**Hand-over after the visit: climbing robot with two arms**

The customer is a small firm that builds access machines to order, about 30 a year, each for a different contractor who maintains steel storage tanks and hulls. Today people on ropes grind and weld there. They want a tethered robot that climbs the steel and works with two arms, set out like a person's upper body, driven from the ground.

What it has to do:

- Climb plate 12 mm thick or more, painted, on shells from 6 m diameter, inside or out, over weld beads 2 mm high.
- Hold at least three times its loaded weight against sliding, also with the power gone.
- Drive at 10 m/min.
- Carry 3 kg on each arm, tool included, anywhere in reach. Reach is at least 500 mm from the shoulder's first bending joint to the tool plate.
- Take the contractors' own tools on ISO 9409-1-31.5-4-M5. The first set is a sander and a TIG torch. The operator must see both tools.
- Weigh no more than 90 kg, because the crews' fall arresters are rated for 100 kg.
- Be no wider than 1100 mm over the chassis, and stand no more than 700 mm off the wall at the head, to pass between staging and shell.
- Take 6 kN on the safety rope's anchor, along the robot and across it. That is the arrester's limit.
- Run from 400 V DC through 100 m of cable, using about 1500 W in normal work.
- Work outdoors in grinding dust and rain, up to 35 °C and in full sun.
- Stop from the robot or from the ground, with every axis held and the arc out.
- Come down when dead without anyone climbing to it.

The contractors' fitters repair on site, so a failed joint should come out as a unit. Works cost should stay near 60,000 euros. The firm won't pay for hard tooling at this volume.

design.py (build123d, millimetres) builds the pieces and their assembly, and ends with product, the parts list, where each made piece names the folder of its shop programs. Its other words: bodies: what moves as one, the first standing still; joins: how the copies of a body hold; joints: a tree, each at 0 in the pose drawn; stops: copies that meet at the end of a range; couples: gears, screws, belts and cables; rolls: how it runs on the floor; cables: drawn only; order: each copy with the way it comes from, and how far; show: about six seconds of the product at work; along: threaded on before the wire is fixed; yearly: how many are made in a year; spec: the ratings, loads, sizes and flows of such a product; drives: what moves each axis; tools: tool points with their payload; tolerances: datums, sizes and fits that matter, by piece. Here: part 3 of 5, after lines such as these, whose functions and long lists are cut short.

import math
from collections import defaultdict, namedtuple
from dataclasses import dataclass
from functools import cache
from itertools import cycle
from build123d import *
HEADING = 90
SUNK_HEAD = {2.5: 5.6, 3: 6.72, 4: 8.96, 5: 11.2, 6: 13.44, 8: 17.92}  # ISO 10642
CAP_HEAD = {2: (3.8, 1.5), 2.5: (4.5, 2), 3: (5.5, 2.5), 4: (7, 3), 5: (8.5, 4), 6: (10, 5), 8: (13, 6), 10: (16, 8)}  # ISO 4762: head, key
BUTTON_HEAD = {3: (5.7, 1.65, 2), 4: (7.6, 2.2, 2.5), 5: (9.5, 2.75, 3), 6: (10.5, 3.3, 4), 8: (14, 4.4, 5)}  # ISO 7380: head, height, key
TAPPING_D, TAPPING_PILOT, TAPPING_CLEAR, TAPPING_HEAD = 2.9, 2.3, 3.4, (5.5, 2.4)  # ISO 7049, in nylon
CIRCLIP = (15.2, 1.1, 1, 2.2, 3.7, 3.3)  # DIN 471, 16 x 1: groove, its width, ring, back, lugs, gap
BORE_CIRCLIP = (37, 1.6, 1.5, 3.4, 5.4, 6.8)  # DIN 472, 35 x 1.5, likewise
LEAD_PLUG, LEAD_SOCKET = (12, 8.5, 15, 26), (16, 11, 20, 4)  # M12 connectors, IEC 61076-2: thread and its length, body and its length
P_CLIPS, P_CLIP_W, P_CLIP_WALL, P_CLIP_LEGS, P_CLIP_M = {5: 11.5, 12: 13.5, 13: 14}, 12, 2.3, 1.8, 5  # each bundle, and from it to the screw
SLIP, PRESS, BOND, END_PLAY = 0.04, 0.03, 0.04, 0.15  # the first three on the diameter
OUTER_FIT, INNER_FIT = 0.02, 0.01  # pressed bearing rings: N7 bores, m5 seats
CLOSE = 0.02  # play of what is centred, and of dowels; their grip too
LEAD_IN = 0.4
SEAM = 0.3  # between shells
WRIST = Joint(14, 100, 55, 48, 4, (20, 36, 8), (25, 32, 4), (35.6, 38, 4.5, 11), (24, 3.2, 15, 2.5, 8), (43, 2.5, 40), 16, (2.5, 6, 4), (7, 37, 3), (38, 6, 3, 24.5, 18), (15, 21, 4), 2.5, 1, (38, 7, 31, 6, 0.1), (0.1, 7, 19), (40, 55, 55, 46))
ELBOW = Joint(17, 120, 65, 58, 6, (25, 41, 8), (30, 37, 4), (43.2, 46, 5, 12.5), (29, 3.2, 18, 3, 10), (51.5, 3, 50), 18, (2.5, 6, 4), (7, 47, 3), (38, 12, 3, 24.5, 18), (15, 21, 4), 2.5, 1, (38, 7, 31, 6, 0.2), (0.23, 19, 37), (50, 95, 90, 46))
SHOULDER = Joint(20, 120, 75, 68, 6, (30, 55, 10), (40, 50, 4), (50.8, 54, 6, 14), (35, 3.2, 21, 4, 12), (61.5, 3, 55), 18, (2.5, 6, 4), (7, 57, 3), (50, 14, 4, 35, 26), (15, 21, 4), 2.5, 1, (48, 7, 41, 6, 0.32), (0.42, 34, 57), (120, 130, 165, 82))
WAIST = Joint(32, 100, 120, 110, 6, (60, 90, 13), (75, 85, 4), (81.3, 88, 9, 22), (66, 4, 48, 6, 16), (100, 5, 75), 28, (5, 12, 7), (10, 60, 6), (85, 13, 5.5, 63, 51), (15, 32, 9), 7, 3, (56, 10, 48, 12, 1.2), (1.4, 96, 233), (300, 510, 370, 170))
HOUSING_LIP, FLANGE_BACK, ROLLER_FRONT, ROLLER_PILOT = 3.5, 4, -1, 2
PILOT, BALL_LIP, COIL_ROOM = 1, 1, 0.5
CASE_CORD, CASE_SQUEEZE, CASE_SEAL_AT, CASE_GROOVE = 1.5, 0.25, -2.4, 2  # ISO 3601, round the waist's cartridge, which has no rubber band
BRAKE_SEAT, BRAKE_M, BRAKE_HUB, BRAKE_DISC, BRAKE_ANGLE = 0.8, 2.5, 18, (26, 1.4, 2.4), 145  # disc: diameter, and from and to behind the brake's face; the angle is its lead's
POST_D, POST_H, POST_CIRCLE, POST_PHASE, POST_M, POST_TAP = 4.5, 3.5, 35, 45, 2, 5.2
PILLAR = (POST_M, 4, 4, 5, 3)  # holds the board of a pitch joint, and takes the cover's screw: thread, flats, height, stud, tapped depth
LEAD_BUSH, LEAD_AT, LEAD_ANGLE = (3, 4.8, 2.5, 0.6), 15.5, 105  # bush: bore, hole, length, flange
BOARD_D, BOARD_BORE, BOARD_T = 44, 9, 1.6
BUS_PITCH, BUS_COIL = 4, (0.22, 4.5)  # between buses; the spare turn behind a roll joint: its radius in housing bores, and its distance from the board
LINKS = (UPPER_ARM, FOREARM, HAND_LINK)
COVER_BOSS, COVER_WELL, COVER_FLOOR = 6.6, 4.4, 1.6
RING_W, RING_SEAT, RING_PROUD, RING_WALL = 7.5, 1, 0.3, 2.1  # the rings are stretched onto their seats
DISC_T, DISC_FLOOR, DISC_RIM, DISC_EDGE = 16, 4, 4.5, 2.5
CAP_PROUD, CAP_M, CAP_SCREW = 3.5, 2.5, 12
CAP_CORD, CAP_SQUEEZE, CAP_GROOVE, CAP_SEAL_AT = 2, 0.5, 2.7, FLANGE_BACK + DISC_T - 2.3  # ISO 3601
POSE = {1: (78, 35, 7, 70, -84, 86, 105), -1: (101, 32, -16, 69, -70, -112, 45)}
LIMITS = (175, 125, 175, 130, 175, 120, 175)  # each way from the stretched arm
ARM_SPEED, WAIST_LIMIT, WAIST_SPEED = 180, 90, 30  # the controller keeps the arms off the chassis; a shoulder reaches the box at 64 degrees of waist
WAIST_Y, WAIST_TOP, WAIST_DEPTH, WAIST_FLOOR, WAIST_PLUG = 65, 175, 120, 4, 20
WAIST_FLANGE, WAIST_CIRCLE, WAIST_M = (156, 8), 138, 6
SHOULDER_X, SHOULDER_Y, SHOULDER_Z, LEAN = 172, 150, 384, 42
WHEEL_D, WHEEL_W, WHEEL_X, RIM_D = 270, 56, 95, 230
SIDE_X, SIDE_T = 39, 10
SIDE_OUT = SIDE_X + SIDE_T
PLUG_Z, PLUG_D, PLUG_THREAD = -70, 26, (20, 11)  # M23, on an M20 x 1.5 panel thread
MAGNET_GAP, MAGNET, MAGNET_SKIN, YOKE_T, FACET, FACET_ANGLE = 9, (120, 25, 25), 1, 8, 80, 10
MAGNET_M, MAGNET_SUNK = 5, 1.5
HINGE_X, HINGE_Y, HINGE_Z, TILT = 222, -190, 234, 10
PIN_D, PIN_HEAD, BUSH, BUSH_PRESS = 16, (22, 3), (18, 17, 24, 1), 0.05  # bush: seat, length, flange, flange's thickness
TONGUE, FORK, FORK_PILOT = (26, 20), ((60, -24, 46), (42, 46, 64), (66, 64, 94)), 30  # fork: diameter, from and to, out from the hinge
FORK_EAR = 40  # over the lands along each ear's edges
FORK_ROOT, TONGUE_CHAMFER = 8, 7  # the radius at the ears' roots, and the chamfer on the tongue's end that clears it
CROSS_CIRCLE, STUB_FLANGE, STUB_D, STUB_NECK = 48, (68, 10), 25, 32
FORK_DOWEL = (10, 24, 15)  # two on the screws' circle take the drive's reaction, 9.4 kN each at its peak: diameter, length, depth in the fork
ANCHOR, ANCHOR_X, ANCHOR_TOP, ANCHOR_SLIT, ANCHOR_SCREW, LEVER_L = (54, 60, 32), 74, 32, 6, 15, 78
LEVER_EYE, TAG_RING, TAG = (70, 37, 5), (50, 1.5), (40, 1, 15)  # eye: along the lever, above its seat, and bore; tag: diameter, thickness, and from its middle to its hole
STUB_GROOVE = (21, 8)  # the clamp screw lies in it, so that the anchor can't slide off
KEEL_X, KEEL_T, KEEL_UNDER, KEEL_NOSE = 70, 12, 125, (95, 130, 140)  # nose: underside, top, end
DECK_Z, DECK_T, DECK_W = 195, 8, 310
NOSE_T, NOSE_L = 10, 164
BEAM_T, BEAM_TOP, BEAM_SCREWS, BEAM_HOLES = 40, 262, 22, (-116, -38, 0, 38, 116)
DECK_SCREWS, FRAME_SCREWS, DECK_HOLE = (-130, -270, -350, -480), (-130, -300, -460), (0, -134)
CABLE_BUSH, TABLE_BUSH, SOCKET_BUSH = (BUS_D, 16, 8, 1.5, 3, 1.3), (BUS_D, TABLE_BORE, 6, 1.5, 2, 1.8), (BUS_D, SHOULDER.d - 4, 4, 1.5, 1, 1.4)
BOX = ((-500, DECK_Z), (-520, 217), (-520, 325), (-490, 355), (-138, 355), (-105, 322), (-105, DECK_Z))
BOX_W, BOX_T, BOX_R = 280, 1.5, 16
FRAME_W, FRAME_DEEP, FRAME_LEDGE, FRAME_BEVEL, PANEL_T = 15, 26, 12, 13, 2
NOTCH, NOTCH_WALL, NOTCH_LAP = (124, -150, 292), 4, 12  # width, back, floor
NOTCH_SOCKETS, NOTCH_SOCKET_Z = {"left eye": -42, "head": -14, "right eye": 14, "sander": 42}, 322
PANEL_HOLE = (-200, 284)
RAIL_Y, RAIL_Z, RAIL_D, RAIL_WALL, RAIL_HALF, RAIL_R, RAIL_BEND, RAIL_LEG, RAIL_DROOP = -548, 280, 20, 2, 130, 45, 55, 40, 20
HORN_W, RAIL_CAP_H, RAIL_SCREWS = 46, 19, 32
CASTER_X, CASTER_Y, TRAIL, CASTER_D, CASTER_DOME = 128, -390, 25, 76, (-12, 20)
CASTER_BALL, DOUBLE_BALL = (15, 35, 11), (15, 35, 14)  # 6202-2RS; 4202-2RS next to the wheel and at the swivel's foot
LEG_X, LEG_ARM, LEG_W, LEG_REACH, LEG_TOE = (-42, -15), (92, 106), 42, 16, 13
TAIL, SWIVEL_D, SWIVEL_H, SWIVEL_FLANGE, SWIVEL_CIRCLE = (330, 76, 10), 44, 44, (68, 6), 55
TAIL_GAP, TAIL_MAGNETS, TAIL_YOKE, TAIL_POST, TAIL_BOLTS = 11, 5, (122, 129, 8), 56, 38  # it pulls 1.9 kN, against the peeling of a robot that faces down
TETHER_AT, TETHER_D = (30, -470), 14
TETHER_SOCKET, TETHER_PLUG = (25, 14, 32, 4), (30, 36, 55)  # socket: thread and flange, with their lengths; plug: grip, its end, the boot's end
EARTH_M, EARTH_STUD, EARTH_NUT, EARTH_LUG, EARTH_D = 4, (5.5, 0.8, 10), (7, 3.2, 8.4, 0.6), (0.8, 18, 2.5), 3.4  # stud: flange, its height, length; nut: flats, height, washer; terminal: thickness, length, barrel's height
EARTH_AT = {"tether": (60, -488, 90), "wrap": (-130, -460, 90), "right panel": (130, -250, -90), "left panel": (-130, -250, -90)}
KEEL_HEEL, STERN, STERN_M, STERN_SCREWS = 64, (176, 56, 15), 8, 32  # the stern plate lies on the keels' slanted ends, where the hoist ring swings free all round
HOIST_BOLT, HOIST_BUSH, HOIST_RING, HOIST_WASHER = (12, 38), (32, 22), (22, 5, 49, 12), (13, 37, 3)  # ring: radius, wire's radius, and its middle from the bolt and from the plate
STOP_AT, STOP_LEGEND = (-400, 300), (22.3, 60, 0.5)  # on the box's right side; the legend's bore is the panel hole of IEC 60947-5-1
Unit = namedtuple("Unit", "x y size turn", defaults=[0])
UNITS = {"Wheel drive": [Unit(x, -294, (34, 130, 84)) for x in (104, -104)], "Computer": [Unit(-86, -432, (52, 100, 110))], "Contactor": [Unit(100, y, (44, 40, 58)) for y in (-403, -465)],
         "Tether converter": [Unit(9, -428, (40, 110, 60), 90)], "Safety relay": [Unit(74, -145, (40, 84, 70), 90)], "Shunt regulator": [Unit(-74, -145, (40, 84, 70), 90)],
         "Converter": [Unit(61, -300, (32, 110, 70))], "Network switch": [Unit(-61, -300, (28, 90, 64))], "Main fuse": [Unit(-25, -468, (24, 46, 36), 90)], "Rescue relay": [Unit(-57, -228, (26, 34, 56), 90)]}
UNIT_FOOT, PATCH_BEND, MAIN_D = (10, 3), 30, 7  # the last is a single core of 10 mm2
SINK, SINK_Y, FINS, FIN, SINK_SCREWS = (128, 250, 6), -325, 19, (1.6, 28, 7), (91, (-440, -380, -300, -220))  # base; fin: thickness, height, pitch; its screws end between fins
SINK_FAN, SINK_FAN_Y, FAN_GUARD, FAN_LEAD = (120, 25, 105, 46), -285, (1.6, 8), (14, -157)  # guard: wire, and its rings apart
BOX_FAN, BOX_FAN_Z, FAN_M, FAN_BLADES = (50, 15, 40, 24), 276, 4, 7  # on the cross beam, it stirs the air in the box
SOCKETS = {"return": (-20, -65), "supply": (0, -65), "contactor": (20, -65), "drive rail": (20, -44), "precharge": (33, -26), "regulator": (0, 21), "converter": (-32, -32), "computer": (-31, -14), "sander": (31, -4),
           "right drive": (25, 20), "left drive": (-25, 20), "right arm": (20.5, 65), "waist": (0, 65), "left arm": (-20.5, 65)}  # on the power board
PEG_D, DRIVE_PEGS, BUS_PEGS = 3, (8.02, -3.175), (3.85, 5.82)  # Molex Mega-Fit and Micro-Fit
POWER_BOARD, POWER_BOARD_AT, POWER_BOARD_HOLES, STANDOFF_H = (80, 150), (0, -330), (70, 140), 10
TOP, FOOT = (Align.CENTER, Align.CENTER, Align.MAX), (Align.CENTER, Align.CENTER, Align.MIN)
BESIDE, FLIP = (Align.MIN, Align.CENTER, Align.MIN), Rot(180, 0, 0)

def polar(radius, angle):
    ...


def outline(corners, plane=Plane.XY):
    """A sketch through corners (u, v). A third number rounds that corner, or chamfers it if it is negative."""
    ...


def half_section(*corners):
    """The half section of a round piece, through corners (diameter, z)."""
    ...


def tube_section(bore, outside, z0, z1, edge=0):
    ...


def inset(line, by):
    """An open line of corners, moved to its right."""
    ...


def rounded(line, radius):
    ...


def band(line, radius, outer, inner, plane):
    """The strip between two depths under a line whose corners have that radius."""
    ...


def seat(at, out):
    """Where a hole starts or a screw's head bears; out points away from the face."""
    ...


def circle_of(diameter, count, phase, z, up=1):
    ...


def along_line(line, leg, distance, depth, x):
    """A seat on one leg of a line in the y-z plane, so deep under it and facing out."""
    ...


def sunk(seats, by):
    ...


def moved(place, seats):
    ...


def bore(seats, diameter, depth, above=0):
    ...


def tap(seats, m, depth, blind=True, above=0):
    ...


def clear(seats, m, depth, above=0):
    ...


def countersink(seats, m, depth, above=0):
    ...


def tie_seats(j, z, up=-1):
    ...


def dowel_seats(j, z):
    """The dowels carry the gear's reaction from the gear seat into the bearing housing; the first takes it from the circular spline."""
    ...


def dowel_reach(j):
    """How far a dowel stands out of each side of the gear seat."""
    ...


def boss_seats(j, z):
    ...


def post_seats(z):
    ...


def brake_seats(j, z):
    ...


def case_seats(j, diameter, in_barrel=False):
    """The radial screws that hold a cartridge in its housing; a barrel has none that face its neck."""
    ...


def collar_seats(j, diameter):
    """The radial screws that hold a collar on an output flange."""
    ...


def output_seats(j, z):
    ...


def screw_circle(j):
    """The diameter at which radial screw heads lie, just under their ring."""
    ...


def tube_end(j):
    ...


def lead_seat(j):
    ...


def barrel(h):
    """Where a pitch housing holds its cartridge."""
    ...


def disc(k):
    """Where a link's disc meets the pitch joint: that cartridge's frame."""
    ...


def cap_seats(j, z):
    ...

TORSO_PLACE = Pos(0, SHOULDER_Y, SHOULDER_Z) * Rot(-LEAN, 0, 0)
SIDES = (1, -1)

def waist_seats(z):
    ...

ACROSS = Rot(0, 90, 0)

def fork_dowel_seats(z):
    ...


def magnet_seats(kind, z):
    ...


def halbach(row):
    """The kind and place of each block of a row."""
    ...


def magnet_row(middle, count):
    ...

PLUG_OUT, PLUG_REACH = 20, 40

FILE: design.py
def make_module_socket():
    with BuildPart() as p:
        Cylinder(PLUG_D / 2, 3, align=FOOT)
        Cylinder(10, PLUG_OUT, align=FOOT)
        Cylinder(PLUG_THREAD[0] / 2, PLUG_THREAD[1], align=TOP)
        with Locations(seat((0, -11, PLUG_OUT), (0, 1, 0))):
            Cylinder(11, 24, align=FOOT)
    return p.part


def make_module_plug():
    with BuildPart() as p:
        with Locations(seat((0, 13, PLUG_OUT), (0, 1, 0))):
            Cylinder(PLUG_D / 2, 14, align=FOOT)
            Cylinder(9, PLUG_REACH - 13, align=FOOT)
    return p.part


FORK_FLOOR = TONGUE[0] * math.cos(math.radians(TILT)) + TONGUE[1] * math.sin(math.radians(TILT))
FORK_SLOT = BEAM_T + 2 * BUSH[3] + 0.4


def fork_gap(start, end, plane):
    tip = FORK[0][1]
    return outline([(start, tip), (end, tip), (end, FORK_FLOOR, FORK_ROOT), (start, FORK_FLOOR, FORK_ROOT)], plane)


def make_hinge_fork():
    """Along z from the hinge pin, which lies along y. The slot's floor is the stop of the module's tilt."""
    (head, tip, head_end), (neck, _, neck_end), (foot, _, end) = FORK
    with BuildPart() as p:
        revolve(half_section((0, tip), (head, tip, -4), (head, head_end, -1.5), (neck, head_end), (neck, neck_end), (foot, neck_end, -1.5), (foot, end), (FORK_PILOT, end), (FORK_PILOT, end + 6, -0.6), (0, end + 6)), Axis.Z)
        extrude(fork_gap(-FORK_SLOT / 2, FORK_SLOT / 2, Plane.YZ), head, both=True, mode=Mode.SUBTRACT)
        for side in SIDES:
            extrude(fork_gap(side * FORK_EAR / 2, side * head, Plane.XZ), head, both=True, mode=Mode.SUBTRACT)
        bore([seat((0, head / 2, 0), (0, 1, 0))], PIN_D - 0.02, head)
        tap(circle_of(CROSS_CIRCLE, 4, 45, end), 8, 24)
        bore(fork_dowel_seats(end), FORK_DOWEL[0] - CLOSE, FORK_DOWEL[2] + 1)
    return p.part


PIN_GROOVE = FORK[0][0] + END_PLAY


def make_hinge_pin():
    (head, thick), (groove, wide), end = PIN_HEAD, CIRCLIP[:2], PIN_GROOVE + 3.5
    with BuildPart() as p:
        revolve(half_section((0, -thick), (head, -thick, -0.5), (head, 0), (PIN_D, 0), (PIN_D, PIN_GROOVE), (groove, PIN_GROOVE), (groove, PIN_GROOVE + wide), (PIN_D, PIN_GROOVE + wide), (PIN_D, end, -0.8), (0, end)), Axis.Z)
    return p.part


def make_module_spacer():
    with BuildPart() as p:
        revolve(tube_section(FORK_PILOT + 2, STUB_FLANGE[0] - 4, -SIDE_X, SIDE_X, 0.5), Axis.Z)
        clear(circle_of(CROSS_CIRCLE, 4, 45, SIDE_X), 8, 2 * SIDE_X)
    return p.part


def make_anchor_stub():
    face, end, d = SIDE_OUT + STUB_FLANGE[1], ANCHOR_X + ANCHOR[2], STUB_D - SLIP
    near, far = (ANCHOR_X + (ANCHOR[2] - s * STUB_GROOVE[1]) / 2 for s in SIDES)
    with BuildPart() as p:
        revolve(half_section((0, SIDE_OUT - 6), (FORK_PILOT, SIDE_OUT - 6, -0.6), (FORK_PILOT, SIDE_OUT), (STUB_FLANGE[0], SIDE_OUT), (STUB_FLANGE[0], face, -1), (STUB_NECK, face), (STUB_NECK, ANCHOR_X),
                             (d, ANCHOR_X), (d, near), (STUB_GROOVE[0], near), (STUB_GROOVE[0], far), (d, far), (d, end, -1), (0, end)), Axis.Z)
        clear(circle_of(CROSS_CIRCLE, 4, 45, face), 8, STUB_FLANGE[1])
    return p.part


LEVER_SEAT = Plane((0, -ANCHOR[0] / 2, ANCHOR_SCREW), x_dir=(0, 0, 1), z_dir=(0, -1, 0)).location


def make_rope_anchor():
    """A lug for the sling that hoists the robot to its wedge, clamped on its stub. The safety rope goes to the hoist ring."""
    (wide, high, thick), top = ANCHOR, ANCHOR_TOP
    with BuildPart() as p:
        extrude(outline([(-wide / 2, top, 4), (-wide / 2, top - high + 10, 8), (-14, top - high - 20, 12), (14, top - high - 20, 12), (wide / 2, top - high + 10, 8), (wide / 2, top, 4)], Plane.YZ), thick / 2, both=True)
        bore([Pos(thick / 2, 0, 0) * ACROSS], STUB_D, thick)
        bore([Pos(thick / 2, 0, top - high - 3) * ACROSS], 14, thick)
        Box(thick, ANCHOR_SLIT, top, align=FOOT, mode=Mode.SUBTRACT)
        clear([LEVER_SEAT], 8, wide / 2)
        tap([LEVER_SEAT * Pos(0, 0, -wide) * FLIP], 8, wide / 2, blind=False)
    return p.part


def make_clamp_lever():
    with BuildPart() as p:
        revolve(half_section((0, -50), (8, -50, -0.8), (8, 0), (14, 0), (14, 8), (20, 8), (20, 30, 3), (0, 30)), Axis.Z)
        extrude(outline([(0, 16), (LEVER_L, 34, 3), (LEVER_L - 1, 43, 3), (0, 29)], Plane.XZ), 6, both=True)
        bore([Pos(LEVER_EYE[0], 0, LEVER_EYE[1])], LEVER_EYE[2], 10, above=10)
    return p.part


def make_tag():
    d, thick, hole = TAG
    with BuildPart() as p:
        with Locations((0, hole)):
            Cylinder(d / 2, thick)
        Hole(LEVER_EYE[2] / 2)
    return p.part


# ================================================================ centre frame

KEEL_MID = KEEL_X + KEEL_T / 2
DECK_UNDER = DECK_Z - DECK_T
TAIL_UNDER = KEEL_UNDER - TAIL[2]
TAIL_YOKE_Z = TAIL_GAP + MAGNET_SKIN + MAGNET[2]


def seats_at(xs, ys, z, up=1):
    return [seat((x, y, z), (0, 0, up)) for x in xs for y in ys]


BEAM_YS, NOSE_YS, TAIL_YS, RAIL_YS = ([y - d / 2, y + d / 2] for y, d in ((HINGE_Y, BEAM_SCREWS), (WAIST_Y, 124), (CASTER_Y, 48), (RAIL_Y, RAIL_SCREWS)))
KEELS = (KEEL_MID, -KEEL_MID)
HEEL_LINE = [(RAIL_Y - HORN_W / 2 + KEEL_HEEL, KEEL_UNDER), (RAIL_Y - HORN_W / 2, DECK_UNDER + 4)]
HEEL = Plane(along_line(HEEL_LINE, 0, math.dist(*HEEL_LINE) / 2, 0, 0))
STERN_PLACE = Plane(HEEL.origin, x_dir=(1, 0, 0), z_dir=HEEL.z_dir).location
HOIST_PLACE = STERN_PLACE * Pos(0, 0, STERN[2]) * Rot(0, 0, 90)


def stern_seats(xs, z):
    return seats_at(xs, (-STERN_SCREWS / 2, STERN_SCREWS / 2), z)

def make_keel():
    low, top, end = KEEL_NOSE
    front, back = RAIL_Y + HORN_W / 2, RAIL_Y - HORN_W / 2
    with BuildPart() as p:
        extrude(outline([(end, low, 12), (end, top), (-56, top, 30), (BOX[-1][0] - 2, DECK_UNDER), (front, DECK_UNDER, 6), (front, RAIL_Z), (back, RAIL_Z), (*HEEL_LINE[1], 40), (*HEEL_LINE[0], 40),
                         (-150, KEEL_UNDER, 60), (-84, low, 60)], Plane.YZ), KEEL_T / 2, both=True)
        bore([Pos(KEEL_T / 2, RAIL_Y, RAIL_Z) * ACROSS], RAIL_D, KEEL_T)
        bore([Pos(KEEL_T / 2, y, (DECK_UNDER + KEEL_UNDER) / 2) * ACROSS for y in (-235, -310, -452)], 30, KEEL_T)
        tap(seats_at((0,), DECK_SCREWS, DECK_UNDER) + seats_at((0,), NOSE_YS, top), 6, 14)
        tap(seats_at((0,), BEAM_YS, DECK_UNDER) + seats_at((0,), TAIL_YS, KEEL_UNDER, -1), 8, 17)
        tap(moved(STERN_PLACE, stern_seats((0,), 0)), STERN_M, 17)
        tap(seats_at((0,), RAIL_YS, RAIL_Z), 5, 12)
    return p.part


def make_stern_plate():
    """Ties the keels together, and carries the hoist ring; the screws are sunk, so that the ring passes over them."""
    wide, long, thick = STERN
    with BuildPart() as p:
        with BuildSketch():
            RectangleRounded(wide, long, 6)
        extrude(amount=thick)
        countersink(stern_seats(KEELS, thick), STERN_M, thick)
        clear([Pos(0, 0, thick)], HOIST_BOLT[0], thick)
    return p.part


def make_rail_cap():
    with BuildPart() as p:
        extrude(outline([(-HORN_W / 2, 1), (HORN_W / 2, 1), (HORN_W / 2, RAIL_CAP_H, 2), (-HORN_W / 2, RAIL_CAP_H, 2)], Plane.YZ), KEEL_T / 2, both=True)
        bore([Pos(KEEL_T / 2, 0, 0) * ACROSS], RAIL_D, KEEL_T)
        clear(seats_at((0,), (-RAIL_SCREWS / 2, RAIL_SCREWS / 2), RAIL_CAP_H), 5, RAIL_CAP_H)
    return p.part


def rail_corners():
    corner = RAIL_HALF + (tangent := RAIL_R * math.tan(math.radians(RAIL_BEND / 2)))
    out, ahead = polar(RAIL_LEG + tangent, RAIL_BEND)
    return [(-corner - out, ahead), (-corner, 0), (corner, 0), (corner + out, ahead)]


def make_rail():
    with BuildPart() as p:
        with BuildLine() as path:
            FilletPolyline(*rail_corners(), radius=RAIL_R)
        with BuildSketch(Plane(path.line @ 0, z_dir=path.line % 0)):
            Circle(RAIL_D / 2)
            Circle(RAIL_D / 2 - RAIL_WALL, mode=Mode.SUBTRACT)
        sweep()
    return p.part


def unit_place(unit, z):
    return Pos(unit.x, unit.y, z) * Rot(0, 0, unit.turn)


def unit_seats(unit, z):
    return [unit_place(unit, z) * Pos(0, s * (unit.size[1] + UNIT_FOOT[0]) / 2) for s in SIDES]


def board_seats(z):
    return seats_at([POWER_BOARD_AT[0] + s * POWER_BOARD_HOLES[0] / 2 for s in SIDES], [POWER_BOARD_AT[1] + s * POWER_BOARD_HOLES[1] / 2 for s in SIDES], z)


def frame_seats(z, sides):
    return seats_at([s * (BOX_W + FRAME_W) / 2 for s in sides], FRAME_SCREWS, z, -1)


def earth_seat(wire):
    x, y, angle = EARTH_AT[wire]
    return Pos(x, y, DECK_Z) * Rot(0, 0, angle)


def sink_seats(z):
    return seats_at([s * SINK_SCREWS[0] / 2 for s in SIDES], SINK_SCREWS[1], z)


def fan_seats(fan, z):
    return seats_at(*[[s * fan[2] / 2 for s in SIDES]] * 2, z)


SINK_FAN_PLACE = Pos(0, SINK_FAN_Y, DECK_UNDER - SINK[2] - FIN[1]) * FLIP
BOX_FAN_PLACE = Pos(0, HINGE_Y - BEAM_T / 2, BOX_FAN_Z) * Rot(90, 0, 0)


def box_fan_seats(z):
    """Only its lower two holes lie on the beam."""
    return [BOX_FAN_PLACE * s for s in fan_seats(BOX_FAN, z) if s.position.Y < 0]


def make_deck():
    with BuildPart() as p:
        extrude(outline([(x, y, 4) for x, y in ((-DECK_W / 2, BOX[0][0]), (DECK_W / 2, BOX[0][0]), (DECK_W / 2, BOX[-1][0]), (-DECK_W / 2, BOX[-1][0]))], Plane.XY.offset(DECK_UNDER)), DECK_T)
        countersink(seats_at(KEELS, DECK_SCREWS, DECK_Z), 6, DECK_T)
        clear(seats_at(KEELS, BEAM_YS, DECK_Z), 8, DECK_T)
        bore(frame_seats(DECK_UNDER, SIDES), TAPPING_CLEAR, DECK_T)
        tap([s for units in UNITS.values() for unit in units for s in unit_seats(unit, DECK_Z)], 4, DECK_T, blind=False)
        tap([earth_seat(wire) for wire in EARTH_AT], EARTH_M, DECK_T, blind=False)
        countersink(sink_seats(DECK_Z), FAN_M, DECK_T)
        tap(board_seats(DECK_Z), 3, DECK_T, blind=False)
        bore([Pos(*TETHER_AT, DECK_Z)], TETHER_SOCKET[0] + 0.5, DECK_T)
        bore([Pos(*DECK_HOLE, DECK_Z)], CABLE_BUSH[1], DECK_T)
        bore([Pos(*FAN_LEAD, DECK_Z)], LEAD_BUSH[1], DECK_T)
    return p.part


def make_heat_sink():
    """Lies under the deck on thermal paste."""
    (wide, long, base), (thick, high, pitch) = SINK, FIN
    with BuildPart() as p:
        with BuildSketch(Plane.XZ.offset(-SINK_Y)), Locations((0, DECK_UNDER)):
            Rectangle(wide, base, align=(Align.CENTER, Align.MAX))
            with GridLocations(pitch, 0, FINS, 1):
                Rectangle(thick, base + high, align=(Align.CENTER, Align.MAX))
        extrude(amount=long / 2, both=True)
        tap(sink_seats(DECK_UNDER) + moved(Pos(0, SINK_FAN_Y), fan_seats(SINK_FAN, DECK_UNDER)), FAN_M, base, blind=False)
    return p.part


def make_nose_plate():
    half = NOSE_L / 2
    with BuildPart() as p:
        extrude(outline([(x, y, 6) for x, y in ((-half - 2, -half), (half + 2, -half), (half + 2, half), (-half - 2, half))]), NOSE_T)
        bore([Pos(0, 0, NOSE_T)], WAIST.skin + 0.3, NOSE_T)
        tap(waist_seats(NOSE_T), WAIST_M, NOSE_T, blind=False)
        clear(seats_at(KEELS, [y - WAIST_Y for y in NOSE_YS], NOSE_T), 6, NOSE_T)
    return p.part


def make_cross_beam():
    """About the line of the two hinges; its ends are their tongues."""
    top, under, (reach, stop) = BEAM_TOP - HINGE_Z, DECK_Z - HINGE_Z, TONGUE
    right = [(DECK_W / 2, under), (DECK_W / 2 + 30, -reach, 20), (HINGE_X + 12, -reach), (HINGE_X + reach, -stop), (HINGE_X + reach, stop), (HINGE_X + 12, top)]
    with BuildPart() as p:
        extrude(outline(right + [(-x, *rest) for x, *rest in right[::-1]], Plane.XZ), BEAM_T / 2, both=True)
        chamfer(p.edges().filter_by(Axis.Z), TONGUE_CHAMFER)
        bore([seat((s * HINGE_X, BEAM_T / 2, 0), (0, 1, 0)) for s in SIDES], BUSH[0], BEAM_T)
        bore([seat((x, BEAM_T / 2, (top + under) / 2), (0, 1, 0)) for x in BEAM_HOLES], 25, BEAM_T)
        clear(seats_at(KEELS, [y - HINGE_Y for y in BEAM_YS], top), 8, top - under)
        tap(moved(Pos(0, -HINGE_Y, -HINGE_Z), box_fan_seats(0)), FAN_M, 12)
    return p.part


def make_hinge_bush():
    outside, (long, flange, thick) = BUSH[0] + BUSH_PRESS, BUSH[1:]
    with BuildPart() as p:
        revolve(half_section((PIN_D + 0.06, thick), (flange, thick), (flange, 0), (outside, 0), (outside, thick - long, -0.3), (PIN_D + 0.06, thick - long)), Axis.Z)
    return p.part


def make_tail_plate():
    wide, long, thick = TAIL
    with BuildPart() as p:
        extrude(outline([(x, y, 30) for x, y in ((-wide / 2, -long / 2), (wide / 2, -long / 2), (wide / 2, long / 2), (-wide / 2, long / 2))]), thick)
        clear(seats_at(KEELS, [y - CASTER_Y for y in TAIL_YS], thick), 8, thick)
        bore(seats_at((CASTER_X, -CASTER_X), (0,), thick), DOUBLE_BALL[1] - 4, thick)
        tap([Pos(s * CASTER_X) * c for s in SIDES for c in circle_of(SWIVEL_CIRCLE, 4, 45, thick)], 5, thick, blind=False)
        clear(circle_of(TAIL_BOLTS, 4, 45, thick), 6, thick)
    return p.part


def make_swivel_housing():
    (_, outside, width), lower = CASTER_BALL, DOUBLE_BALL[2]
    flange, thick = SWIVEL_FLANGE
    with BuildPart() as p:
        revolve(half_section((outside, 0, -LEAD_IN), (flange, 0), (flange, thick, -0.6), (SWIVEL_D, thick), (SWIVEL_D, SWIVEL_H, -0.6), (outside, SWIVEL_H, -LEAD_IN), (outside, SWIVEL_H - width),
                             (outside - 4, SWIVEL_H - width), (outside - 4, lower), (outside, lower)), Axis.Z)
        clear(circle_of(SWIVEL_CIRCLE, 4, 45, thick), 5, thick)
    return p.part


def make_king_pin():
    d, low, top = CASTER_BALL[0], LEG_ARM[0] + 0.5, KEEL_UNDER + SWIVEL_H + END_PLAY
    with BuildPart() as p:
        revolve(half_section((0, low), (d + PRESS, low, -0.5), (d + PRESS, LEG_ARM[1]), (d + 5, LEG_ARM[1]), (d + 5, KEEL_UNDER), (d + INNER_FIT, KEEL_UNDER), (d + INNER_FIT, top, -0.5), (0, top)), Axis.Z)
        tap([seat((0, 0, low), (0, 0, -1)), seat((0, 0, top), (0, 0, 1))], 6, 16)
    return p.part


CASTER_HUB = Pos(0, -TRAIL, CASTER_D / 2) * ACROSS
CASTER_STACK = DOUBLE_BALL[2] + BORE_CIRCLIP[2] + CASTER_BALL[2]


def make_caster_leg(side):
    """A circlip between the two bearings holds the wheel both ways."""
    half, foot = LEG_W / 2, CASTER_D / 2 - LEG_W / 2
    with BuildPart() as p:
        extrude(outline([(half, LEG_ARM[1]), (-half, LEG_ARM[1]), (-TRAIL - half, CASTER_D / 2 + 16, 30), (-TRAIL - half, foot, 18), (LEG_TOE - TRAIL, foot, 18), (half, LEG_ARM[0] - 10, 30)], Plane.YZ.offset(LEG_X[0])), LEG_X[1] - LEG_X[0])
        extrude(outline([(-half + 4, LEG_ARM[0]), (half, LEG_ARM[0]), (half, LEG_ARM[1]), (-half + 4, LEG_ARM[1])], Plane.YZ.offset(LEG_X[1])), LEG_REACH - LEG_X[1])
        bore([CASTER_HUB * Pos(0, 0, LEG_X[1])], CASTER_BALL[1] - OUTER_FIT, LEG_X[1] - LEG_X[0])
        bore([CASTER_HUB * Pos(0, 0, LEG_X[1] - DOUBLE_BALL[2])], *BORE_CIRCLIP[:2])
        bore([Pos(0, 0, LEG_ARM[1])], CASTER_BALL[0], LEG_ARM[1] - LEG_ARM[0])
        if side < 0:
            mirror(about=Plane.YZ, mode=Mode.REPLACE)
    return p.part


def make_caster_wheel():
    back, crown = CASTER_DOME
    end, d = LEG_X[1] - CASTER_STACK - END_PLAY, CASTER_BALL[0]
    with BuildPart() as p:
        revolve(half_section((0, end), (d, end, -0.5), (d, LEG_X[1]), (d + 4, LEG_X[1]), (d + 4, back), (CASTER_D, back, 3), (CASTER_D, crown - 8, 16), (CASTER_D - 44, crown, 40), (0, crown)), Axis.Z)
        tap([seat((0, 0, end), (0, 0, -1))], 6, 14)
    return p.part


def make_tail_post():
    with BuildPart() as p:
        revolve(tube_section(24, TAIL_POST, 0, TAIL_UNDER - TAIL_YOKE_Z - TAIL_YOKE[2], 0.5), Axis.Z)
        tap(circle_of(TAIL_BOLTS, 4, 45, 0, -1) + circle_of(TAIL_BOLTS, 4, 45, TAIL_UNDER - TAIL_YOKE_Z - TAIL_YOKE[2]), 6, 14)
    return p.part


TAIL_LINE = [(s * TAIL_YOKE[1] / 2, 0) for s in SIDES]
TAIL_SKIN = [(s * (TAIL_YOKE[1] / 2 + MAGNET_SKIN), z) for s, z in ((1, TAIL_YOKE[2]), (1, -MAGNET[2] - MAGNET_SKIN), (-1, -MAGNET[2] - MAGNET_SKIN), (-1, TAIL_YOKE[2]))]


def tail_skin_seats(depth):
    return [along_line(TAIL_SKIN, leg, at, depth, x) for leg, at in ((0, TAIL_YOKE[2] / 2), (2, -TAIL_YOKE[2] / 2)) for x in (-25, 25)]


def make_tail_yoke():
    with BuildPart() as p:
        Box(*TAIL_YOKE, align=FOOT)
        fillet(p.edges().filter_by(Axis.Z), 2)
        countersink(circle_of(TAIL_BOLTS, 4, 45, 0, -1), 6, TAIL_YOKE[2])
        tap(tail_skin_seats(MAGNET_SKIN), 3, 8)
        tap([place * s for kind, place in halbach(magnet_row(FLIP, TAIL_MAGNETS)) for s in magnet_seats(kind, 0)], MAGNET_M, TAIL_YOKE[2], blind=False)
    return p.part


def make_tail_cover():
    with BuildPart() as p:
        extrude(band(TAIL_SKIN, 2 + MAGNET_SKIN, 0, MAGNET_SKIN, Plane.YZ), TAIL_YOKE[0] / 2, both=True)
        clear(tail_skin_seats(0), 3, MAGNET_SKIN)
    return p.part


# ================================================================ box


def box_face(depth, x, floor=DECK_Z):
    """The box's side view, so far inside its skin and down to the floor."""
    line = inset(BOX, depth)
    (y0, z0), (y1, z1) = line[:2]
    line[0], line[-1] = (y0 + (y1 - y0) * (floor - z0) / (z1 - z0), floor), (line[-1][0], floor)
    return outline(rounded(line, max(BOX_R - depth, 3)), Plane.YZ.offset(x))


def wrap_seats(depth, sides):
    return [along_line(BOX, leg, at, depth, s * (BOX_W - FRAME_LEDGE) / 2) for leg, at in ((1, 26), (5, -20)) for s in sides]


def pocket_seats(depth):
    return [seat((s * (NOTCH[0] + NOTCH_LAP) / 2, BOX[-1][0] - depth, z), (0, 1, 0)) for s in SIDES for z in (DECK_Z + 20, NOTCH[2] - 10)]


def panel_seats(x, out):
    spots = [along_line(BOX, leg, at, FRAME_DEEP - 6, x) for leg, at in ((1, 20), (3, 30), (3, 176), (3, -30), (5, -24))]
    return [seat(s.position, (out, 0, 0)) for s in spots]


def beam_notch(x):
    return outline([(HINGE_Y + a * (BEAM_T / 2 + 1), z) for a, z in ((-1, DECK_Z - 1), (1, DECK_Z - 1), (1, BEAM_TOP + 1), (-1, BEAM_TOP + 1))], Plane.YZ.offset(x))


def make_box_wrap():
    with BuildPart() as p:
        extrude(band(BOX, BOX_R, 0, BOX_T, Plane.YZ), BOX_W / 2, both=True)
        with Locations((0, NOTCH[1], DECK_Z)):
            Box(NOTCH[0], 100, 200, align=(Align.CENTER, Align.MIN, Align.MIN), mode=Mode.SUBTRACT)
        bore(wrap_seats(0, SIDES) + pocket_seats(0), TAPPING_CLEAR, BOX_T)
    return p.part


def make_box_frame(side):
    """Carries the wrap and the side panel."""
    edge, end = BOX_W / 2 + SEAM, BOX_W / 2 + FRAME_W
    with BuildPart() as p:
        extrude(box_face(BOX_T, BOX_W / 2 - FRAME_LEDGE), FRAME_LEDGE + SEAM)
        extrude(box_face(FRAME_BEVEL, BOX_W / 2 - FRAME_LEDGE), FRAME_LEDGE + SEAM, mode=Mode.SUBTRACT)
        extrude(box_face(0, edge), end - FRAME_BEVEL - edge)
        loft([box_face(0, end - FRAME_BEVEL), box_face(FRAME_BEVEL, end)], ruled=True)
        extrude(box_face(FRAME_DEEP, edge, DECK_Z + 14), FRAME_W, mode=Mode.SUBTRACT)
        extrude(beam_notch(edge), FRAME_W, mode=Mode.SUBTRACT)
        bore(wrap_seats(BOX_T, (1,)), TAPPING_PILOT, 10)
        bore(panel_seats(end, 1), TAPPING_PILOT, 12)
        bore(frame_seats(DECK_Z, (1,)), TAPPING_PILOT, 12)
        if side < 0:
            mirror(about=Plane.YZ, mode=Mode.REPLACE)
    return p.part


def make_side_panel():
    with BuildPart() as p:
        extrude(box_face(FRAME_BEVEL + 1, 0), PANEL_T / 2, both=True)
        extrude(beam_notch(0), PANEL_T, both=True, mode=Mode.SUBTRACT)
        bore(panel_seats(PANEL_T / 2, 1), TAPPING_CLEAR, PANEL_T)
        bore([Pos(PANEL_T / 2, *PANEL_HOLE) * ACROSS], 16, PANEL_T)
    return p.part


def make_stop_panel():
    with BuildPart() as p:
        add(make_side_panel())
        bore([Pos(PANEL_T / 2, *STOP_AT) * ACROSS], STOP_LEGEND[0], PANEL_T)
    return p.part


def notch_seat(lead):
    return seat((NOTCH_SOCKETS[lead], NOTCH[1], NOTCH_SOCKET_Z), (0, 1, 0))


def make_cable_pocket():
    (wide, back, floor), front = NOTCH, BOX[-1][0] - BOX_T
    with BuildPart() as p:
        extrude(box_face(BOX_T, 0), wide / 2 + 3, both=True)
        with Locations((0, back - NOTCH_WALL, DECK_Z)):
            Box(wide + 6, 100, 200, align=(Align.CENTER, Align.MIN, Align.MIN), mode=Mode.INTERSECT)
        with Locations((0, back, floor)):
            Box(wide, 100, 100, align=(Align.CENTER, Align.MIN, Align.MIN), mode=Mode.SUBTRACT)
        with Locations((0, front - 3, floor - 3)):
            Box(wide + 6, 100, 100, align=(Align.CENTER, Align.MAX, Align.MAX), mode=Mode.SUBTRACT)
        with Locations(*((s * (wide + NOTCH_LAP) / 2, front, DECK_Z) for s in SIDES)):
            Box(NOTCH_LAP, NOTCH_LAP, floor - DECK_Z, align=(Align.CENTER, Align.MAX, Align.MIN))
        bore(pocket_seats(BOX_T), TAPPING_PILOT, 10)
        bore(map(notch_seat, NOTCH_SOCKETS), LEAD_SOCKET[0] + 0.4, NOTCH_WALL)
    return p.part


def make_power_board():
    with BuildPart() as p:
        with BuildSketch():
            RectangleRounded(*POWER_BOARD, 3)
            with GridLocations(*POWER_BOARD_HOLES, 2, 2):
                Circle(1.6, mode=Mode.SUBTRACT)
            with Locations(*(SOCKETS[name] for name in ("right drive", "left drive"))), Locations(*((s * DRIVE_PEGS[0], DRIVE_PEGS[1]) for s in SIDES)):
                Circle(PEG_D / 2, mode=Mode.SUBTRACT)
            with Locations(*(SOCKETS[name] for name in ("right arm", "waist", "left arm"))), Locations(*((s * BUS_PEGS[0], BUS_PEGS[1]) for s in SIDES)):
                Circle(PEG_D / 2, mode=Mode.SUBTRACT)
        extrude(amount=BOARD_T)
    return p.part


# ================================================================ bought pieces of the chassis, and standard parts


def make_unit(size):
    wide, long, high = size
    with BuildPart() as p:
        Box(wide, long + 2 * UNIT_FOOT[0], UNIT_FOOT[1], align=FOOT)
        Box(wide, long, high, align=FOOT)
        with Locations((0, 0, high)), GridLocations(7, 1, int(wide // 7) - 1, 1):
            Box(3, long, 6, align=TOP, mode=Mode.SUBTRACT)
        clear(unit_seats(Unit(0, 0, size), UNIT_FOOT[1]), 4, UNIT_FOOT[1])
    return p.part


def make_fan(fan):
    side, thick, _, hub = fan
    with BuildPart() as p:
        with BuildSketch():
            RectangleRounded(side, side, 5)
            Circle(side / 2 - 1.5, mode=Mode.SUBTRACT)
        extrude(amount=thick)
        Cylinder(hub / 2, thick - 1, align=FOOT)
        with PolarLocations(0, 4, 45):
            Box(side / 2, 3, 2, align=BESIDE)
        with PolarLocations((side + hub) / 4 - 2, FAN_BLADES), Locations((0, 0, thick / 2 + 1)):
            Box((side - hub) / 2 - 2, 0.8 * thick, 1, rotation=(40, 0, 0))
        clear(fan_seats(fan, thick), FAN_M, thick)
    return p.part


def make_fan_guard():
    (side, _, apart, _), (wire, pitch) = SINK_FAN, FAN_GUARD
    with BuildPart() as p:
        with BuildSketch():
            for radius in range(side // 2 - 2, pitch, -pitch):
                Circle(radius)
                Circle(radius - wire, mode=Mode.SUBTRACT)
            with PolarLocations(0, 2, 45, 180):
                Rectangle(apart * math.sqrt(2), 2 * wire)
            with GridLocations(apart, apart, 2, 2):
                Circle(FAN_M + 0.5)
        extrude(amount=wire)
        clear(fan_seats(SINK_FAN, wire), FAN_M, wire)
    return p.part


def make_panel_socket(thread, long, flange, high, for_lead_plug=False):
    with BuildPart() as p:
        revolve(half_section((0, -long), (thread, -long, -0.6), (thread, 0), (flange, 0), (flange, high, -0.6), (0, high)), Axis.Z)
        if for_lead_plug:
            bore([Pos(0, 0, high)], LEAD_PLUG[0], LEAD_PLUG[1] + 1)
    return p.part


def make_lead_plug():
    thread, deep, grip, long = LEAD_PLUG
    with BuildPart() as p:
        revolve(half_section((0, -deep), (thread, -deep, -0.6), (thread, 0), (grip, 0), (grip, 9), (grip - 2, 9), (grip - 5, long, 1), (0, long)), Axis.Z)
    return p.part


def make_tether_plug():
    (grip, grip_end, end), face = TETHER_PLUG, TETHER_SOCKET[3]
    with BuildPart() as p:
        revolve(half_section((0, face), (grip, face), (grip, grip_end, -2), (TETHER_D + 10, grip_end), (TETHER_D + 4, end, 1), (0, end)), Axis.Z)
    return p.part


def make_earth_terminal():
    thick, long, high = EARTH_LUG
    with BuildPart() as p:
        Cylinder(4.25, thick, align=FOOT)
        Box(8, 3.4, thick, align=BESIDE)
        with Locations(seat((long, 0, high), (1, 0, 0))):
            Cylinder(2.45, 10.2, align=TOP)
        Hole(2.15)
    return p.part


def make_earth_stud():
    """ISO 13918 PT; welded to the inside of the sheet before it is coated, so that nothing shows outside."""
    flange, high, long = EARTH_STUD
    with BuildPart() as p:
        revolve(half_section((0, 0), (flange, 0), (flange, high), (EARTH_M, high), (EARTH_M, long, -0.4), (0, long)), Axis.Z)
    return p.part


def make_earth_nut():
    flats, high, washer, thick = EARTH_NUT
    with BuildPart() as p:
        revolve(tube_section(EARTH_M + 0.3, washer, 0, thick), Axis.Z)
        with Locations((0, 0, thick)):
            add(make_nut(EARTH_M, flats, high))
    return p.part


def make_nut(thread, flats, high):
    with BuildPart() as p:
        with BuildSketch():
            RegularPolygon(flats / 2, 6, major_radius=False)
            Circle(thread / 2, mode=Mode.SUBTRACT)
        extrude(amount=high)
    return p.part


def make_lock_nut():
    """ISO 7040, M12."""
    with BuildPart() as p:
        add(make_nut(12, 18, 10.8))
        revolve(half_section((12, 10.8), (16.9, 10.8), (16.9, 14.4, 1.2), (12, 14.4)), Axis.Z)
    return p.part


def make_grommet(cable, hole, panel):
    with BuildPart() as p:
        revolve(half_section((cable, -panel / 2 - 2), (hole + 5, -panel / 2 - 2, 1), (hole + 5, -panel / 2), (hole, -panel / 2), (hole, panel / 2), (hole + 5, panel / 2), (hole + 5, panel / 2 + 2, 1), (cable, panel / 2 + 2)), Axis.Z)
    return p.part


def make_rubber_bush(cable, hole, long, flange, count=1, oversize=0.2):
    outside, rim = hole + oversize, hole + min(hole - cable, 4)
    with BuildPart() as p:
        revolve(half_section((0, -long), (outside, -long, -oversize / 2 - 0.2), (outside, 0), (rim, 0), (rim, flange), (0, flange)), Axis.Z)
        if cable:
            with GridLocations(BUS_PITCH, 0, count, 1):
                Hole(cable / 2)
    return p.part


def clip_eye(bundle):
    return Pos(-P_CLIPS[bundle], 0, bundle / 2 + P_CLIP_WALL)


def make_p_clip(bundle):
    """About its screw; the bundle runs along y."""
    eye = clip_eye(bundle).position
    with BuildPart() as p:
        with BuildSketch(Plane.XZ):
            with Locations((eye.X, 0)):
                Rectangle(P_CLIP_W / 2 - eye.X, P_CLIP_LEGS, align=Align.MIN)
            with Locations((eye.X, eye.Z)):
                Circle(eye.Z)
                Circle(bundle / 2, mode=Mode.SUBTRACT)
        extrude(amount=P_CLIP_W / 2, both=True)
        bore([Pos(0, 0, P_CLIP_LEGS)], 5.3, P_CLIP_LEGS)
    return p.part


def make_circlip():
    groove, _, thick, back, lug, gap = CIRCLIP
    with BuildPart() as p:
        with BuildSketch():
            with Locations((0, 0.2 * back)):
                Circle(groove / 2 + 0.8 * back)
            with Locations((0, -groove / 2)):
                RectangleRounded(gap + 2 * lug, 2 * lug - 0.6, 1.5)
                Rectangle(gap, groove, mode=Mode.SUBTRACT)
            Circle(groove / 2, mode=Mode.SUBTRACT)
            with Locations(*((s * (gap + lug) / 2, -(groove + lug) / 2 + 0.3) for s in SIDES)):
                Circle(0.85, mode=Mode.SUBTRACT)
        extrude(amount=thick)
    return p.part


def make_bore_circlip():
    groove, _, thick, back, lug, gap = BORE_CIRCLIP
    with BuildPart() as p:
        with BuildSketch():
            Circle(groove / 2 + 1)
            with Locations((0, -0.2 * back)):
                Circle(groove / 2 - 0.8 * back, mode=Mode.SUBTRACT)
            with Locations((0, -groove / 2)):
                Rectangle(gap + 2 * lug, 2 * lug)
                Rectangle(gap, groove, mode=Mode.SUBTRACT)
            Circle(groove / 2, mode=Mode.INTERSECT)
            with Locations(*((s * (gap + lug - 0.6) / 2, lug - 2.2 - groove / 2) for s in SIDES)):
                Circle(1.25, mode=Mode.SUBTRACT)
        extrude(amount=thick)
    return p.part


def make_hoist_ring():
    (m, long), (bush, high), (radius, wire, out, above) = HOIST_BOLT, HOIST_BUSH, HOIST_RING
    with BuildPart() as p:
        revolve(half_section((0, -long), (m, -long, -1), (m, 0), (bush, 0), (bush, high, 3), (0, high)), Axis.Z)
        extrude(outline([(0, 2), (out - radius + 10, 2, 8), (out - radius + 10, high - 1, 8), (0, high - 1)], Plane.YZ), 8, both=True)
        with BuildSketch(Plane.XY.offset(high)):
            RegularPolygon(9, 6, major_radius=False)
        extrude(amount=8)
        with Locations((0, out, above)):
            Torus(radius, wire)
    return p.part


def make_stop_button():
    with BuildPart() as p:
        revolve(half_section((0, -13), (22, -13), (22, 0), (29.5, 0), (29.5, 11, 1.2), (18, 11), (18, 20), (40, 20, 1.5), (40, 39, 9), (0, 39)), Axis.Z)
    return p.part


def make_stop_block():
    with BuildPart() as p:
        Box(30, 38, 44, align=TOP)
        bore([Pos()], 22, 12)
    return p.part


def make_cap_screw(m, length):
    head, key = CAP_HEAD[m]
    with BuildPart() as p:
        revolve(half_section((0, -length), (m, -length, -0.12 * m), (m, 0), (head, 0), (head, m, -0.1 * m), (0, m)), Axis.Z)
        with BuildSketch(Plane.XY.offset(m)):
            RegularPolygon(key / 2, 6, major_radius=False)
        extrude(amount=-0.55 * m, mode=Mode.SUBTRACT)
    return p.part


def make_sunk_screw(m, length):
    with BuildPart() as p:
        revolve(half_section((0, -length), (m, -length, -0.1 * m), (m, (m - SUNK_HEAD[m]) / 2), (SUNK_HEAD[m], 0), (0, 0)), Axis.Z)
        with BuildSketch():
            RegularPolygon(0.3 * m, 6, major_radius=False)
        extrude(amount=-0.44 * m, mode=Mode.SUBTRACT)
    return p.part


def make_button_screw(m, length):
    head, high, key = BUTTON_HEAD[m]
    with BuildPart() as p:
        revolve(half_section((0, -length), (m, -length, -0.12 * m), (m, 0), (head, 0), (head, 0.2 * high), (0.8 * head, 0.7 * high), (0.5 * head, high), (0, high)), Axis.Z)
        with BuildSketch(Plane.XY.offset(high)):
            RegularPolygon(key / 2, 6, major_radius=False)
        extrude(amount=-0.6 * high, mode=Mode.SUBTRACT)
    return p.part


def make_tapping_screw(length):
    head, high = TAPPING_HEAD
    with BuildPart() as p:
        revolve(half_section((0, -length), (0.6, -length), (TAPPING_D, 2.3 - length), (TAPPING_D, 0), (head, 0), (head, high, 1), (0, high)), Axis.Z)
        with Locations((0, 0, high), Pos(0, 0, high) * Rot(0, 0, 90)):
            Box(3, 0.7, 1.3, align=TOP, mode=Mode.SUBTRACT)
    return p.part


def make_set_screw(m, length):
    with BuildPart() as p:
        revolve(half_section((0, -length), (m, -length, -0.1 * m), (m, 0), (0, 0)), Axis.Z)
        with BuildSketch():
            RegularPolygon(m / 4, 6, major_radius=False)
        extrude(amount=-0.65 * m, mode=Mode.SUBTRACT)
    return p.part


def make_dowel(d, length):
    with BuildPart() as p:
        revolve(tube_section(0, d, 0, length, 0.1 * d), Axis.Z)
    return p.part


def make_standoff(m, flats, high, stud, tapped):
    with BuildPart() as p:
        with BuildSketch():
            RegularPolygon(flats / 2, 6, major_radius=False)
        extrude(amount=high)
        Cylinder(m / 2, stud, align=TOP)
        bore([Pos(0, 0, high)], m, tapped)
    return p.part


def make_rail_plug():
    stem = RAIL_D - 2 * RAIL_WALL + 0.6
    with BuildPart() as p:
        revolve(half_section((0, -11), (stem, -11, -1), (stem, 0), (RAIL_D, 0), (RAIL_D, 4, 2.5), (0, 4)), Axis.Z)
    return p.part


# ================================================================ where each copy sits, and the order of assembly

places, bodies = defaultdict(list), defaultdict(list, chassis=[])
joins, joints, stops, couples, drives, tools, cables = [], [], [], [], [], [], []
UP, DOWN, HERE, SITE = (0, 0, 1), (0, 0, -1), Pos(), Rot(0, 0, HEADING)
SIDE_NAME = {1: "right", -1: "left"}
JOINT_NAME = {WRIST: "Wrist", ELBOW: "Elbow", SHOULDER: "Shoulder", WAIST: "Waist"}
ARM_JOINTS = (SHOULDER, SHOULDER, ELBOW, ELBOW, WRIST, WRIST, WRIST)


def spot(frame, *point):
    return [round(v, 3) for v in (SITE * frame * Pos(*point)).position]


def way(frame, direction=UP):
    return [round(v, 6) for v in (SITE * frame * Pos(*direction)).position - (SITE * frame).position]


def put(piece, place, body):
    """Sets a copy of a piece in a body, and gives its name."""
    places[piece].append(SITE * place)
    bodies[body].append(f"{piece}-{len(places[piece])}")
    return bodies[body][-1]


def dowels_in(piece, dowel, seats, body):
    """Presses dowels so deep into a copy."""
    d, length, deep = dowel
    pins = [put(f"Dowel {d:g}x{length:g}", s, body) for s in sunk(seats, deep)]
    joins.extend([pin, piece, "press"] for pin in pins)
    return step(pins, seats[0], UP, deep + 3)


def first(*names):
    return {"put": list(names)}


def step(names, frame, direction, travel):
    return {"put": [names] if isinstance(names, str) else names, "from": way(frame, direction), "travel": travel}


def group(name, steps, frame, direction, travel):
    return [{"group": name, "steps": steps}, step("@" + name, frame, direction, travel)]


def screws(kind, m, length, seats, body, well=0):
    """One step for each direction that these screws are driven from."""
    by_way = defaultdict(list)
    for s in seats:
        by_way[tuple(way(s))].append(put(f"{kind} {m:g}x{length:g}" if m == TAPPING_D else f"{kind} M{m:g}x{length:g}", s, body))
    return [{"put": names, "from": list(direction), "travel": length + well + 3} for direction, names in by_way.items()]


def from_below(steps):
    """The same steps, for what has to come up from underneath first."""
    return [{"put": s["put"], "path": [[round(v * s["travel"], 3) for v in s["from"]], [0, 0, -WHEEL_D]]} for s in steps]


def tapping(length, seats, body, well=0):
    return screws("Tapping screw", TAPPING_D, length, seats, body, well)


def hinge(name, on, moves, frame, span=None, **more):
    joints.append({"name": name, "type": "hinge", "on": on, "moves": moves, "at": spot(frame, 0, 0, 0), "axis": way(frame), **({"range": span} if span else {}), **more})


def bearing(name, place, outer_body, inner_body):
    return [put(f"{name} outer ring", place, outer_body), put(f"{name} inner ring", place, inner_body)]


def cable(d, *through, finish="black rubber"):
    """Each point is a body, a frame, a place in that frame and the cable's direction there."""
    cables.append({"d": d, "finish": finish, "through": [[body, spot(frame, *at), way(frame, toward)] for body, frame, at, toward in through]})


def rubber_ring(j, place, body, colour="red"):
    return {"put": [put(f"{JOINT_NAME[j]} {colour} ring", place, body)], "in_place": "opened"}

# ---------------------------------------------------------------- joint cartridge


def board_place(j, frame):
    """The board's encoders face the brake; its plugs face away."""
    return frame * Pos(0, 0, j.board_front) * FLIP


def cartridge(j, name, fixed, output, on, moves, span, speed, in_barrel=False):
    """Places one cartridge, adds its axis and its drive, and gives the steps that slide it in as a whole, wired and tested."""
    size, spins, ball = JOINT_NAME[j], f"{name} rotor", "Waist rotor bearing" if j is WAIST else "Rotor bearing"
    still = {n: put(f"{size} {n}", fixed, on) for n in ("bearing housing", "gear seat", "circular spline", "motor housing", "stator", "rear plate", "brake")}
    fast = {n: put(f"{size} {n}", fixed, spins) for n in ("rotor shaft", "rotor", "wave generator", "brake disc")}
    slow = {n: put(f"{size} {n}", output, moves) for n in ("output flange", "wire tube", "flexspline")}
    code_disc, output_ring = put("Code disc", fixed * Pos(0, 0, j.code_face), spins), put("Output encoder ring", output * Pos(0, 0, tube_end(j)), moves)
    bush = put("Waist lead bush" if j is WAIST else "Lead bush", fixed * lead_seat(j), on)
    board, guard = put("Driver board", board_place(j, fixed), on), put("Board bush", board_place(j, fixed) * Pos(0, 0, BOARD_T), on)
    dowels = [put(f"Dowel {j.ties[1]:g}x{j.dowel}", s, on) for s in moved(fixed, dowel_seats(j, j.split + dowel_reach(j)))]
    joins.extend([[slow["wire tube"], slow["output flange"], "glue"], [output_ring, slow["wire tube"], "glue"], [still["stator"], still["motor housing"], "glue"], [bush, still["rear plate"], "press"], [guard, board, "press"],
                  *([part, fast["rotor shaft"], "glue"] for part in (fast["wave generator"], fast["rotor"], fast["brake disc"], code_disc)), *([dowel, still["gear seat"], "press"] for dowel in dowels)])
    hinge(name, on, moves, fixed, span)
    hinge(spins, on, spins, fixed)
    couples.append({"follows": spins, "drive": name, "ratio": -j.ratio, "between": [fast["wave generator"], slow["flexspline"]], "unit": True})
    drives.append({"joint": name, "by": [still["stator"], fast["rotor"]], "rated": j.torque[1], "peak": j.torque[2], "speed": speed, "brake": True})

    def behind(names):
        return step(names, fixed, DOWN, 15 - j.plate_back)

    flange = [first(slow["output flange"]), behind(slow["wire tube"])]
    output_seal, shaft_seal = put(f"{size} output seal", fixed * Pos(0, 0, HOUSING_LIP - j.seal[2]), on), put("Shaft seal", fixed * Pos(0, 0, j.nose) * FLIP, spins)
    case_seal = [{"put": [put("Waist case seal", fixed * Pos(0, 0, CASE_SEAL_AT), on)], "in_place": "opened"}] if j is WAIST else []
    joins.extend([[output_seal, still["bearing housing"], "press"], [shaft_seal, fast["rotor shaft"], "press"]])
    front, rear = (bearing(ball, fixed * Pos(0, 0, z), on, spins) for z in (j.wall_back, j.rear_ball))
    roller = bearing(f"{size} roller bearing", fixed * Pos(0, 0, j.roller_back), on, moves)
    joins.extend([[front[0], still["motor housing"], "glue"], [rear[0], still["rear plate"], "glue"], [roller[1], slow["output flange"], "press"], *([ring, fast["rotor shaft"], "press"] for ring in (front[1], rear[1]))])
    plate = [first(still["rear plate"]), step(bush, fixed, DOWN, 10), step([still["brake"], fast["brake disc"]], fixed, DOWN, 10),
             *screws("Sunk screw", BRAKE_M, j.brake[3], moved(fixed, brake_seats(j, j.plate_front + PILOT)), on)]
    motor = [first(still["motor housing"]), behind(front), behind(still["stator"]),
             *group(f"{name} shaft", [first(fast["rotor shaft"]), step(shaft_seal, fixed, UP, 8), behind(fast["rotor"]), behind(rear)], fixed, DOWN, 8 - j.plate_back), *group(f"{name} plate", plate, fixed, DOWN, 25),
             step(fast["wave generator"], fixed, UP, 12), step(code_disc, fixed, DOWN, 12)]
    steps = [first(still["bearing housing"]), *case_seal, step(output_seal, fixed, UP, 8), behind(roller), *group(f"{name} flange", flange, fixed, UP, 15 - j.shaft_end),
             *group(f"{name} seat", [first(still["gear seat"]), step(dowels, fixed, DOWN, j.dowel)], fixed, DOWN, 15 - j.plate_back),
             behind(slow["flexspline"]), *screws("Cap screw", *j.boss[3:], moved(output, boss_seats(j, j.roller_back - j.boss[1])), moves), behind(still["circular spline"]),
             *group(f"{name} motor", motor, fixed, DOWN, 15 - j.shaft_end), *screws("Cap screw", *j.ties[1:], moved(fixed, tie_seats(j, j.plate_back)), on, j.brake[1] + POST_H), step(output_ring, fixed, DOWN, 10),
             *group(f"{name} board", [first(board), step(guard, fixed, DOWN, 10)], fixed, DOWN, 10)]
    posts = moved(fixed, post_seats(j.board_back))
    steps += [step([put("Board pillar", s, on) for s in posts], fixed, DOWN, 10)] if in_barrel else screws("Cap screw", POST_M, 6, posts, on)
    radial = screws("Sunk screw", *j.side[:2], moved(fixed, case_seats(j, j.skin - 0.8 if j is WAIST else screw_circle(j), in_barrel)), on)
    return group(f"{name} cartridge", steps, fixed, UP, 15 - j.board_back) + radial


# ---------------------------------------------------------------- arms and tools


def shoulder_frame(side):
    return TORSO_PLACE * Pos(side * SHOULDER_X, 0, 0) * Rot(0, side * 90, 0) * Rot(0, 0, 30)


@cache
def arm_frames(side):
    """For each axis, the frame of its cartridge and the frame of the link that it turns."""
    angles = POSE[side]
    frames = [(shoulder_frame(side), Pos(side * SHOULDER_X, SHOULDER_Y, SHOULDER_Z) * Rot(0, side * 90, 0) * Rot(0, 0, angles[0]))]
    for k, pitch, roll in zip(LINKS, angles[1::2], angles[2::2]):
        housing = frames[-1][1]
        link = housing * Pos(0, 0, k.housing.rise) * Rot(0, pitch, 0)
        frames += [(housing * barrel(k.housing), link), (link * Pos(0, 0, k.length), link * Pos(0, 0, k.length) * Rot(0, 0, roll))]
    return frames


def link_name(side, n):
    return f"{SIDE_NAME[side]} link {n}" if n else "torso"


def arm_joint(side, n, output):
    angle, limit = POSE[side][n], LIMITS[n]
    return cartridge(ARM_JOINTS[n], f"{SIDE_NAME[side]} arm {n + 1}", arm_frames(side)[n][0], output, link_name(side, n), link_name(side, n + 1), [-limit - angle, limit - angle], ARM_SPEED, n % 2 == 1)


def roll_joint(side, n, next_piece):
    """A cartridge in the end of a link, and the housing or flange on its output."""
    j, (fixed, output), colour, moves = ARM_JOINTS[n], arm_frames(side)[n], "red" if n else "black", link_name(side, n + 1)
    return [*arm_joint(side, n, output), rubber_ring(j, fixed * Pos(0, 0, -RING_W), link_name(side, n), colour), step(put(next_piece, output, moves), output, UP, 15),
            *screws("Sunk screw", *j.side[:2], moved(output, collar_seats(j, screw_circle(j))), moves), rubber_ring(j, output * Pos(0, 0, FLANGE_BACK), moves, colour)]


def pitch_joint(side, n, k, link_piece):
    """A cartridge in a barrel, its back cover, and the link on its output."""
    j, (fixed, link), on, moves = ARM_JOINTS[n], arm_frames(side)[n], link_name(side, n), link_name(side, n + 1)
    output, size = link * disc(k), JOINT_NAME[j]
    steps = [*arm_joint(side, n, output), rubber_ring(j, fixed * Pos(0, 0, -RING_W), on)]
    cover, gasket = (put(f"{size} {part}", arm_frames(side)[n - 1][1], on) for part in ("back cover", "cover gasket"))
    joins.append([gasket, cover, "glue"])
    cap = [first(put(f"{size} cap", output, moves)), {"put": [put(f"{size} cap seal", output * Pos(0, 0, CAP_SEAL_AT), moves)], "in_place": "opened"}]
    return [*steps, *group(f"{on} cover", [first(cover), {"put": [gasket], "in_place": "poured"}], fixed, DOWN, 30),
            *screws("Cap screw", POST_M, 4, moved(fixed, post_seats(j.board_back - PILLAR[2] - COVER_FLOOR)), on, 20),
            step(put(link_piece, link, moves), output, UP, 15), *screws("Sunk screw", j.out[2], 10, moved(output, output_seats(j, j.flange_front + DISC_FLOOR)), moves),
            *group(f"{moves} cap", cap, output, UP, 15), *screws("Sunk screw", CAP_M, CAP_SCREW, moved(output, cap_seats(j, FLANGE_BACK + DISC_T + CAP_PROUD)), moves)]
